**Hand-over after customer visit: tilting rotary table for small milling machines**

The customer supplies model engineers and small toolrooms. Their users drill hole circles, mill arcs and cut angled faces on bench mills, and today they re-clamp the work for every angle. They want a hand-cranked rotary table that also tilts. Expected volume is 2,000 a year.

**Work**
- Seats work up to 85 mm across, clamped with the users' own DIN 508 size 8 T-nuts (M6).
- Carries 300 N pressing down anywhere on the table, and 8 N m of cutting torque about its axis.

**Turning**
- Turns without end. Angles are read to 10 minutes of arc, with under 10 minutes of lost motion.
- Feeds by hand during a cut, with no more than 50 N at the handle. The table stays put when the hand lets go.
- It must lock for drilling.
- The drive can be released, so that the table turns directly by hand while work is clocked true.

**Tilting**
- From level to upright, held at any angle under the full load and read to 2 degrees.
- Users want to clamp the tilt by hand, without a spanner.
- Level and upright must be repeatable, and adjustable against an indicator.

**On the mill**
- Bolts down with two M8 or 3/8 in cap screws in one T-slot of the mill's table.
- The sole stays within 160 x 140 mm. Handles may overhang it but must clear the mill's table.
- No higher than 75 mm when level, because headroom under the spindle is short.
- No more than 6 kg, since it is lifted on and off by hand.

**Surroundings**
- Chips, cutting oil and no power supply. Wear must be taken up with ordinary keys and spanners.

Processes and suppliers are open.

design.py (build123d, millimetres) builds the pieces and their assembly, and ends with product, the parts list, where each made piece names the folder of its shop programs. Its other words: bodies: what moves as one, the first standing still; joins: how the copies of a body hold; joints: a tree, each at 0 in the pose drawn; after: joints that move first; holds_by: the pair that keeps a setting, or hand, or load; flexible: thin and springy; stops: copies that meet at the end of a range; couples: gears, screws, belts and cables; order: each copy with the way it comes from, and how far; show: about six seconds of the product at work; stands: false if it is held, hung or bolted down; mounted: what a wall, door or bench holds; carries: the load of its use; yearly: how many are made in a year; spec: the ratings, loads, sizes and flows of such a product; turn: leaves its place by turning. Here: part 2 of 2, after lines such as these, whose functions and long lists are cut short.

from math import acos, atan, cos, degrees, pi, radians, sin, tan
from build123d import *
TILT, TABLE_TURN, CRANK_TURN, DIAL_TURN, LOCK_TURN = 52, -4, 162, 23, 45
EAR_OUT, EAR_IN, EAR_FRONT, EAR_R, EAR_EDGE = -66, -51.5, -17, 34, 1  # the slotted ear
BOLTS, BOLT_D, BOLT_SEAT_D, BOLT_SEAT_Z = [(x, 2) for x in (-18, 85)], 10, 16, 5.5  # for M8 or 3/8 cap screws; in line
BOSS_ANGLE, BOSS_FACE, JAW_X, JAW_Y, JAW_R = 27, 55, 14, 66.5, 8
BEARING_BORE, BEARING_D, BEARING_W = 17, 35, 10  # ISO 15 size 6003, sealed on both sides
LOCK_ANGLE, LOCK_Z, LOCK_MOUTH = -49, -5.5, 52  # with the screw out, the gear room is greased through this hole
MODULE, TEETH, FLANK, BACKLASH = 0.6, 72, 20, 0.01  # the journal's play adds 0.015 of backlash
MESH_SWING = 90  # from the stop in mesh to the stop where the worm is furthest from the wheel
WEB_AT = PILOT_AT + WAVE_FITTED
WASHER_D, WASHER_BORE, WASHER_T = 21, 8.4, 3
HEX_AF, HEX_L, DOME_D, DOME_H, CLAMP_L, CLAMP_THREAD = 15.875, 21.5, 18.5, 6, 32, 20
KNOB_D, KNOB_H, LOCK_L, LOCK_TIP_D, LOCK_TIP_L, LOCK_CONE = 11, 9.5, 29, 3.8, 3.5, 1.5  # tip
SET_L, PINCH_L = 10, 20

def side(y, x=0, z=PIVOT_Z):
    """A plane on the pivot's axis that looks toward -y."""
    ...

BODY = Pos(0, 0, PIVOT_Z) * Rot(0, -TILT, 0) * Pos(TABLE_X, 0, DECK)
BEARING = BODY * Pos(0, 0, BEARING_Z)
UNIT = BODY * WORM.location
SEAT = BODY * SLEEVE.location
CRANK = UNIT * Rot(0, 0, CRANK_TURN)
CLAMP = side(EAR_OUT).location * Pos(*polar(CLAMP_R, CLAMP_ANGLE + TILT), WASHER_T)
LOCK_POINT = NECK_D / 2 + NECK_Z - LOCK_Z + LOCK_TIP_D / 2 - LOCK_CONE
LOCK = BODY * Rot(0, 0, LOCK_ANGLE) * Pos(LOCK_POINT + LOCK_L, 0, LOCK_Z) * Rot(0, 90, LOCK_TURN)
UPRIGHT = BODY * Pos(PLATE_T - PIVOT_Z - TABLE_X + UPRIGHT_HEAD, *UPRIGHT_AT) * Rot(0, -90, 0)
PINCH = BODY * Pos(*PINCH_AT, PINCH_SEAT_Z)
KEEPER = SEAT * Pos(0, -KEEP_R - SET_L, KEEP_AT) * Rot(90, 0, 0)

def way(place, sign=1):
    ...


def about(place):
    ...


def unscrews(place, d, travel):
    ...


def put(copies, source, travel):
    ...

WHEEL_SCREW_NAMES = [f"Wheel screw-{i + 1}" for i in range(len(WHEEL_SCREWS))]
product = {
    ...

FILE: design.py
    "joints": [
        {"name": "tilt", "type": "hinge", "on": "base", "moves": "body", **about(side(0).location), "range": [-TILT, 90 - TILT],
         "after": {"clamp": 90}, "holds_by": ["Clamp washer-1", "Base-1"]},
        # The lever serves for light cuts; for the full load the hexagon takes a spanner, at 10 N m
        {"name": "clamp", "moves": "tilt clamp", **unscrews(CLAMP, 8, CLAMP_L - WASHER_T - EAR_IN + EAR_OUT)},
        # The lock holds 4 N m by the fingers and 8 by a screwdriver; the self-locking worm carries any more
        {"name": "lock", "moves": "lock screw", **unscrews(LOCK, 5, LOCK_MOUTH - LOCK_POINT - LOCK_TIP_L)},
        {"name": "pinch", "moves": "pinch screw", **unscrews(PINCH, 5, PINCH_L)},
        {"name": "keeper", "moves": "keeper screw", **unscrews(KEEPER, 5, SET_L)},
        {"name": "mesh", "type": "hinge", "on": "body", "moves": "sleeve", **about(SEAT * Pos(0, 0, BOSS_FACE)), "range": [-MESH_SWING, 0],
         "after": {"pinch": 180}, "holds_by": ["Sleeve-1", "Body-1"]},
        {"name": "crank", "type": "hinge", "on": "sleeve", "moves": "worm", **about(UNIT), "after": {"lock": 360}},
        {"name": "rotate", "type": "hinge", "on": "body", "moves": "table", **about(BODY), "after": {"lock": 360}, "holds_by": ["Lock screw-1", "Table-1"]},
        {"name": "zero", "type": "hinge", "on": "worm", "moves": "dial", **about(UNIT * Pos(0, 0, WEB_AT)), "holds_by": ["Wave washer-1", "Dial-1"]},
    ],
    "stops": [
        {"joint": "tilt", "at": -TILT, "between": ["Body-1", "Level stop-1"]},
        {"joint": "tilt", "at": 90 - TILT, "between": ["Upright stop screw-1", "Base-1"]},
        {"joint": "mesh", "at": 0, "between": ["Sleeve-1", "Keeper set screw-1"]},
        {"joint": "mesh", "at": -MESH_SWING, "between": ["Sleeve-1", "Keeper set screw-1"]},
    ],
    # The couple holds only while the sleeve keeps the worm in mesh
    "couples": [{"follows": "rotate", "drive": "crank", "ratio": 1 / TEETH, "between": ["Worm wheel-1", "Worm shaft-1"]}],
    "order": [
        {"put": ["Base-1"]},
        put("Level stop-1", (0, 0, 1), 20),
        put("Padded set screw-1", (0, 1, 0), 20),
        put("Scale-1", (1, 0, 1), 30),
        put("Scale screw-1", (0, 0, 1), 15),
        put("Scale screw-2", (1, 0, 0), 15),
        {"group": "table unit", "steps": [
            {"put": ["Table-1"]},
            put("Worm wheel-1", way(BODY, -1), 30),
            put(", ".join(WHEEL_SCREW_NAMES), way(BODY, -1), 30)]},
        {"group": "worm unit", "steps": [
            {"put": ["Sleeve-1"]},
            put("Worm shaft-1", way(UNIT, -1), 85),
            put("Thrust washer-1", way(UNIT), 40),
            put("End-play nut-1", way(UNIT), 40),
            put("Spring seat-1", way(UNIT), 30),
            put("Key-1", Plane(CRANK).x_dir, 20)]},
        {"group": "handwheel", "steps": [{"put": ["Handwheel-1"]}, put("Long pin-1, Short pin-1", way(UNIT), 20)]},
        {"group": "head", "steps": [
            {"put": ["Body-1"]},
            put("Upright stop screw-1", way(UPRIGHT), 20),
            put("Bearing outer ring-1, Bearing inner ring-1", way(BODY, -1), 25),
            put("@table unit", way(BODY), 40),
            put("Retainer-1", way(BODY, -1), 15),
            put("Retainer screw-1", way(BODY, -1), 25),
            put("Jam screw-1", way(BODY), 40),
            {**put("@worm unit", way(UNIT), 75), "turn": {**about(SEAT), "angle": -90}},
            put("Keeper set screw-1", way(BODY, -1), 20),
            put("Pinch screw-1", way(BODY), 45),
            put("Wave washer-1", way(UNIT), 30),
            put("Dial-1", way(UNIT), 40),
            put("@handwheel", way(UNIT), 30),
            put("End washer-1", way(UNIT), 40),
            put("End screw-1", way(UNIT), 45),
            put("Lock screw-1", way(LOCK), 35),
            put("Pointer-1", (0, -1, 0), 15),
            put("Pointer screw-1", (0, -1, 0), 15)]},
        put("@head", (0, 0, 1), 70),
        put("Pivot pin-1", (0, -1, 0), 135),
        put("Set screw-1", (-1, 0, 0), 35),
        {"group": "clamp", "steps": [{"put": ["Clamp screw-1"]}, put("Lever-1", (0, 0, 1), 15), put("Clamp washer-1", (0, 1, 0), 40)]},
        put("@clamp", (0, -1, 0), 40),
    ],
    "show": [
        {"move": {"clamp": 90, "lock": 360}, "seconds": 0.6},
        {"move": {"tilt": -TILT}, "seconds": 1},
        {"move": {"crank": -2160}, "seconds": 2.5, "steady": True},
        {"move": {"tilt": 90 - TILT}, "seconds": 1.3},
        {"move": {"tilt": 0}, "seconds": 0.7},
        {"move": {"clamp": 0, "lock": 0}, "seconds": 0.6},
    ],
    "carries": [{"on": ["Table-1"], "newtons": 300}],
    "stands": False,
    "mounted": ["Base-1"],
    "spec": {
        "work": [{"drive": "crank", "by": "hand", "out": "rotate", "travel": 360 / TEETH, "newtons": 8000}],  # N mm
        "loads": [{"joint": "rotate", "newton_metres": 8}],
        "mates": [["Table-1", "T-slot 8"], ["Base-1", f"holes {BOLTS[1][0] - BOLTS[0][0]}"],
                  ["Body-1", "housing seat 6003", (BEARING * Pos(0, 0, BEARING_W)).position, way(BODY, -1)],
                  ["Table-1", "shaft seat 6003", (BEARING * Pos(0, 0, BEARING_W)).position, way(BODY, -1)]],
        "grams": 5330,
    },
}
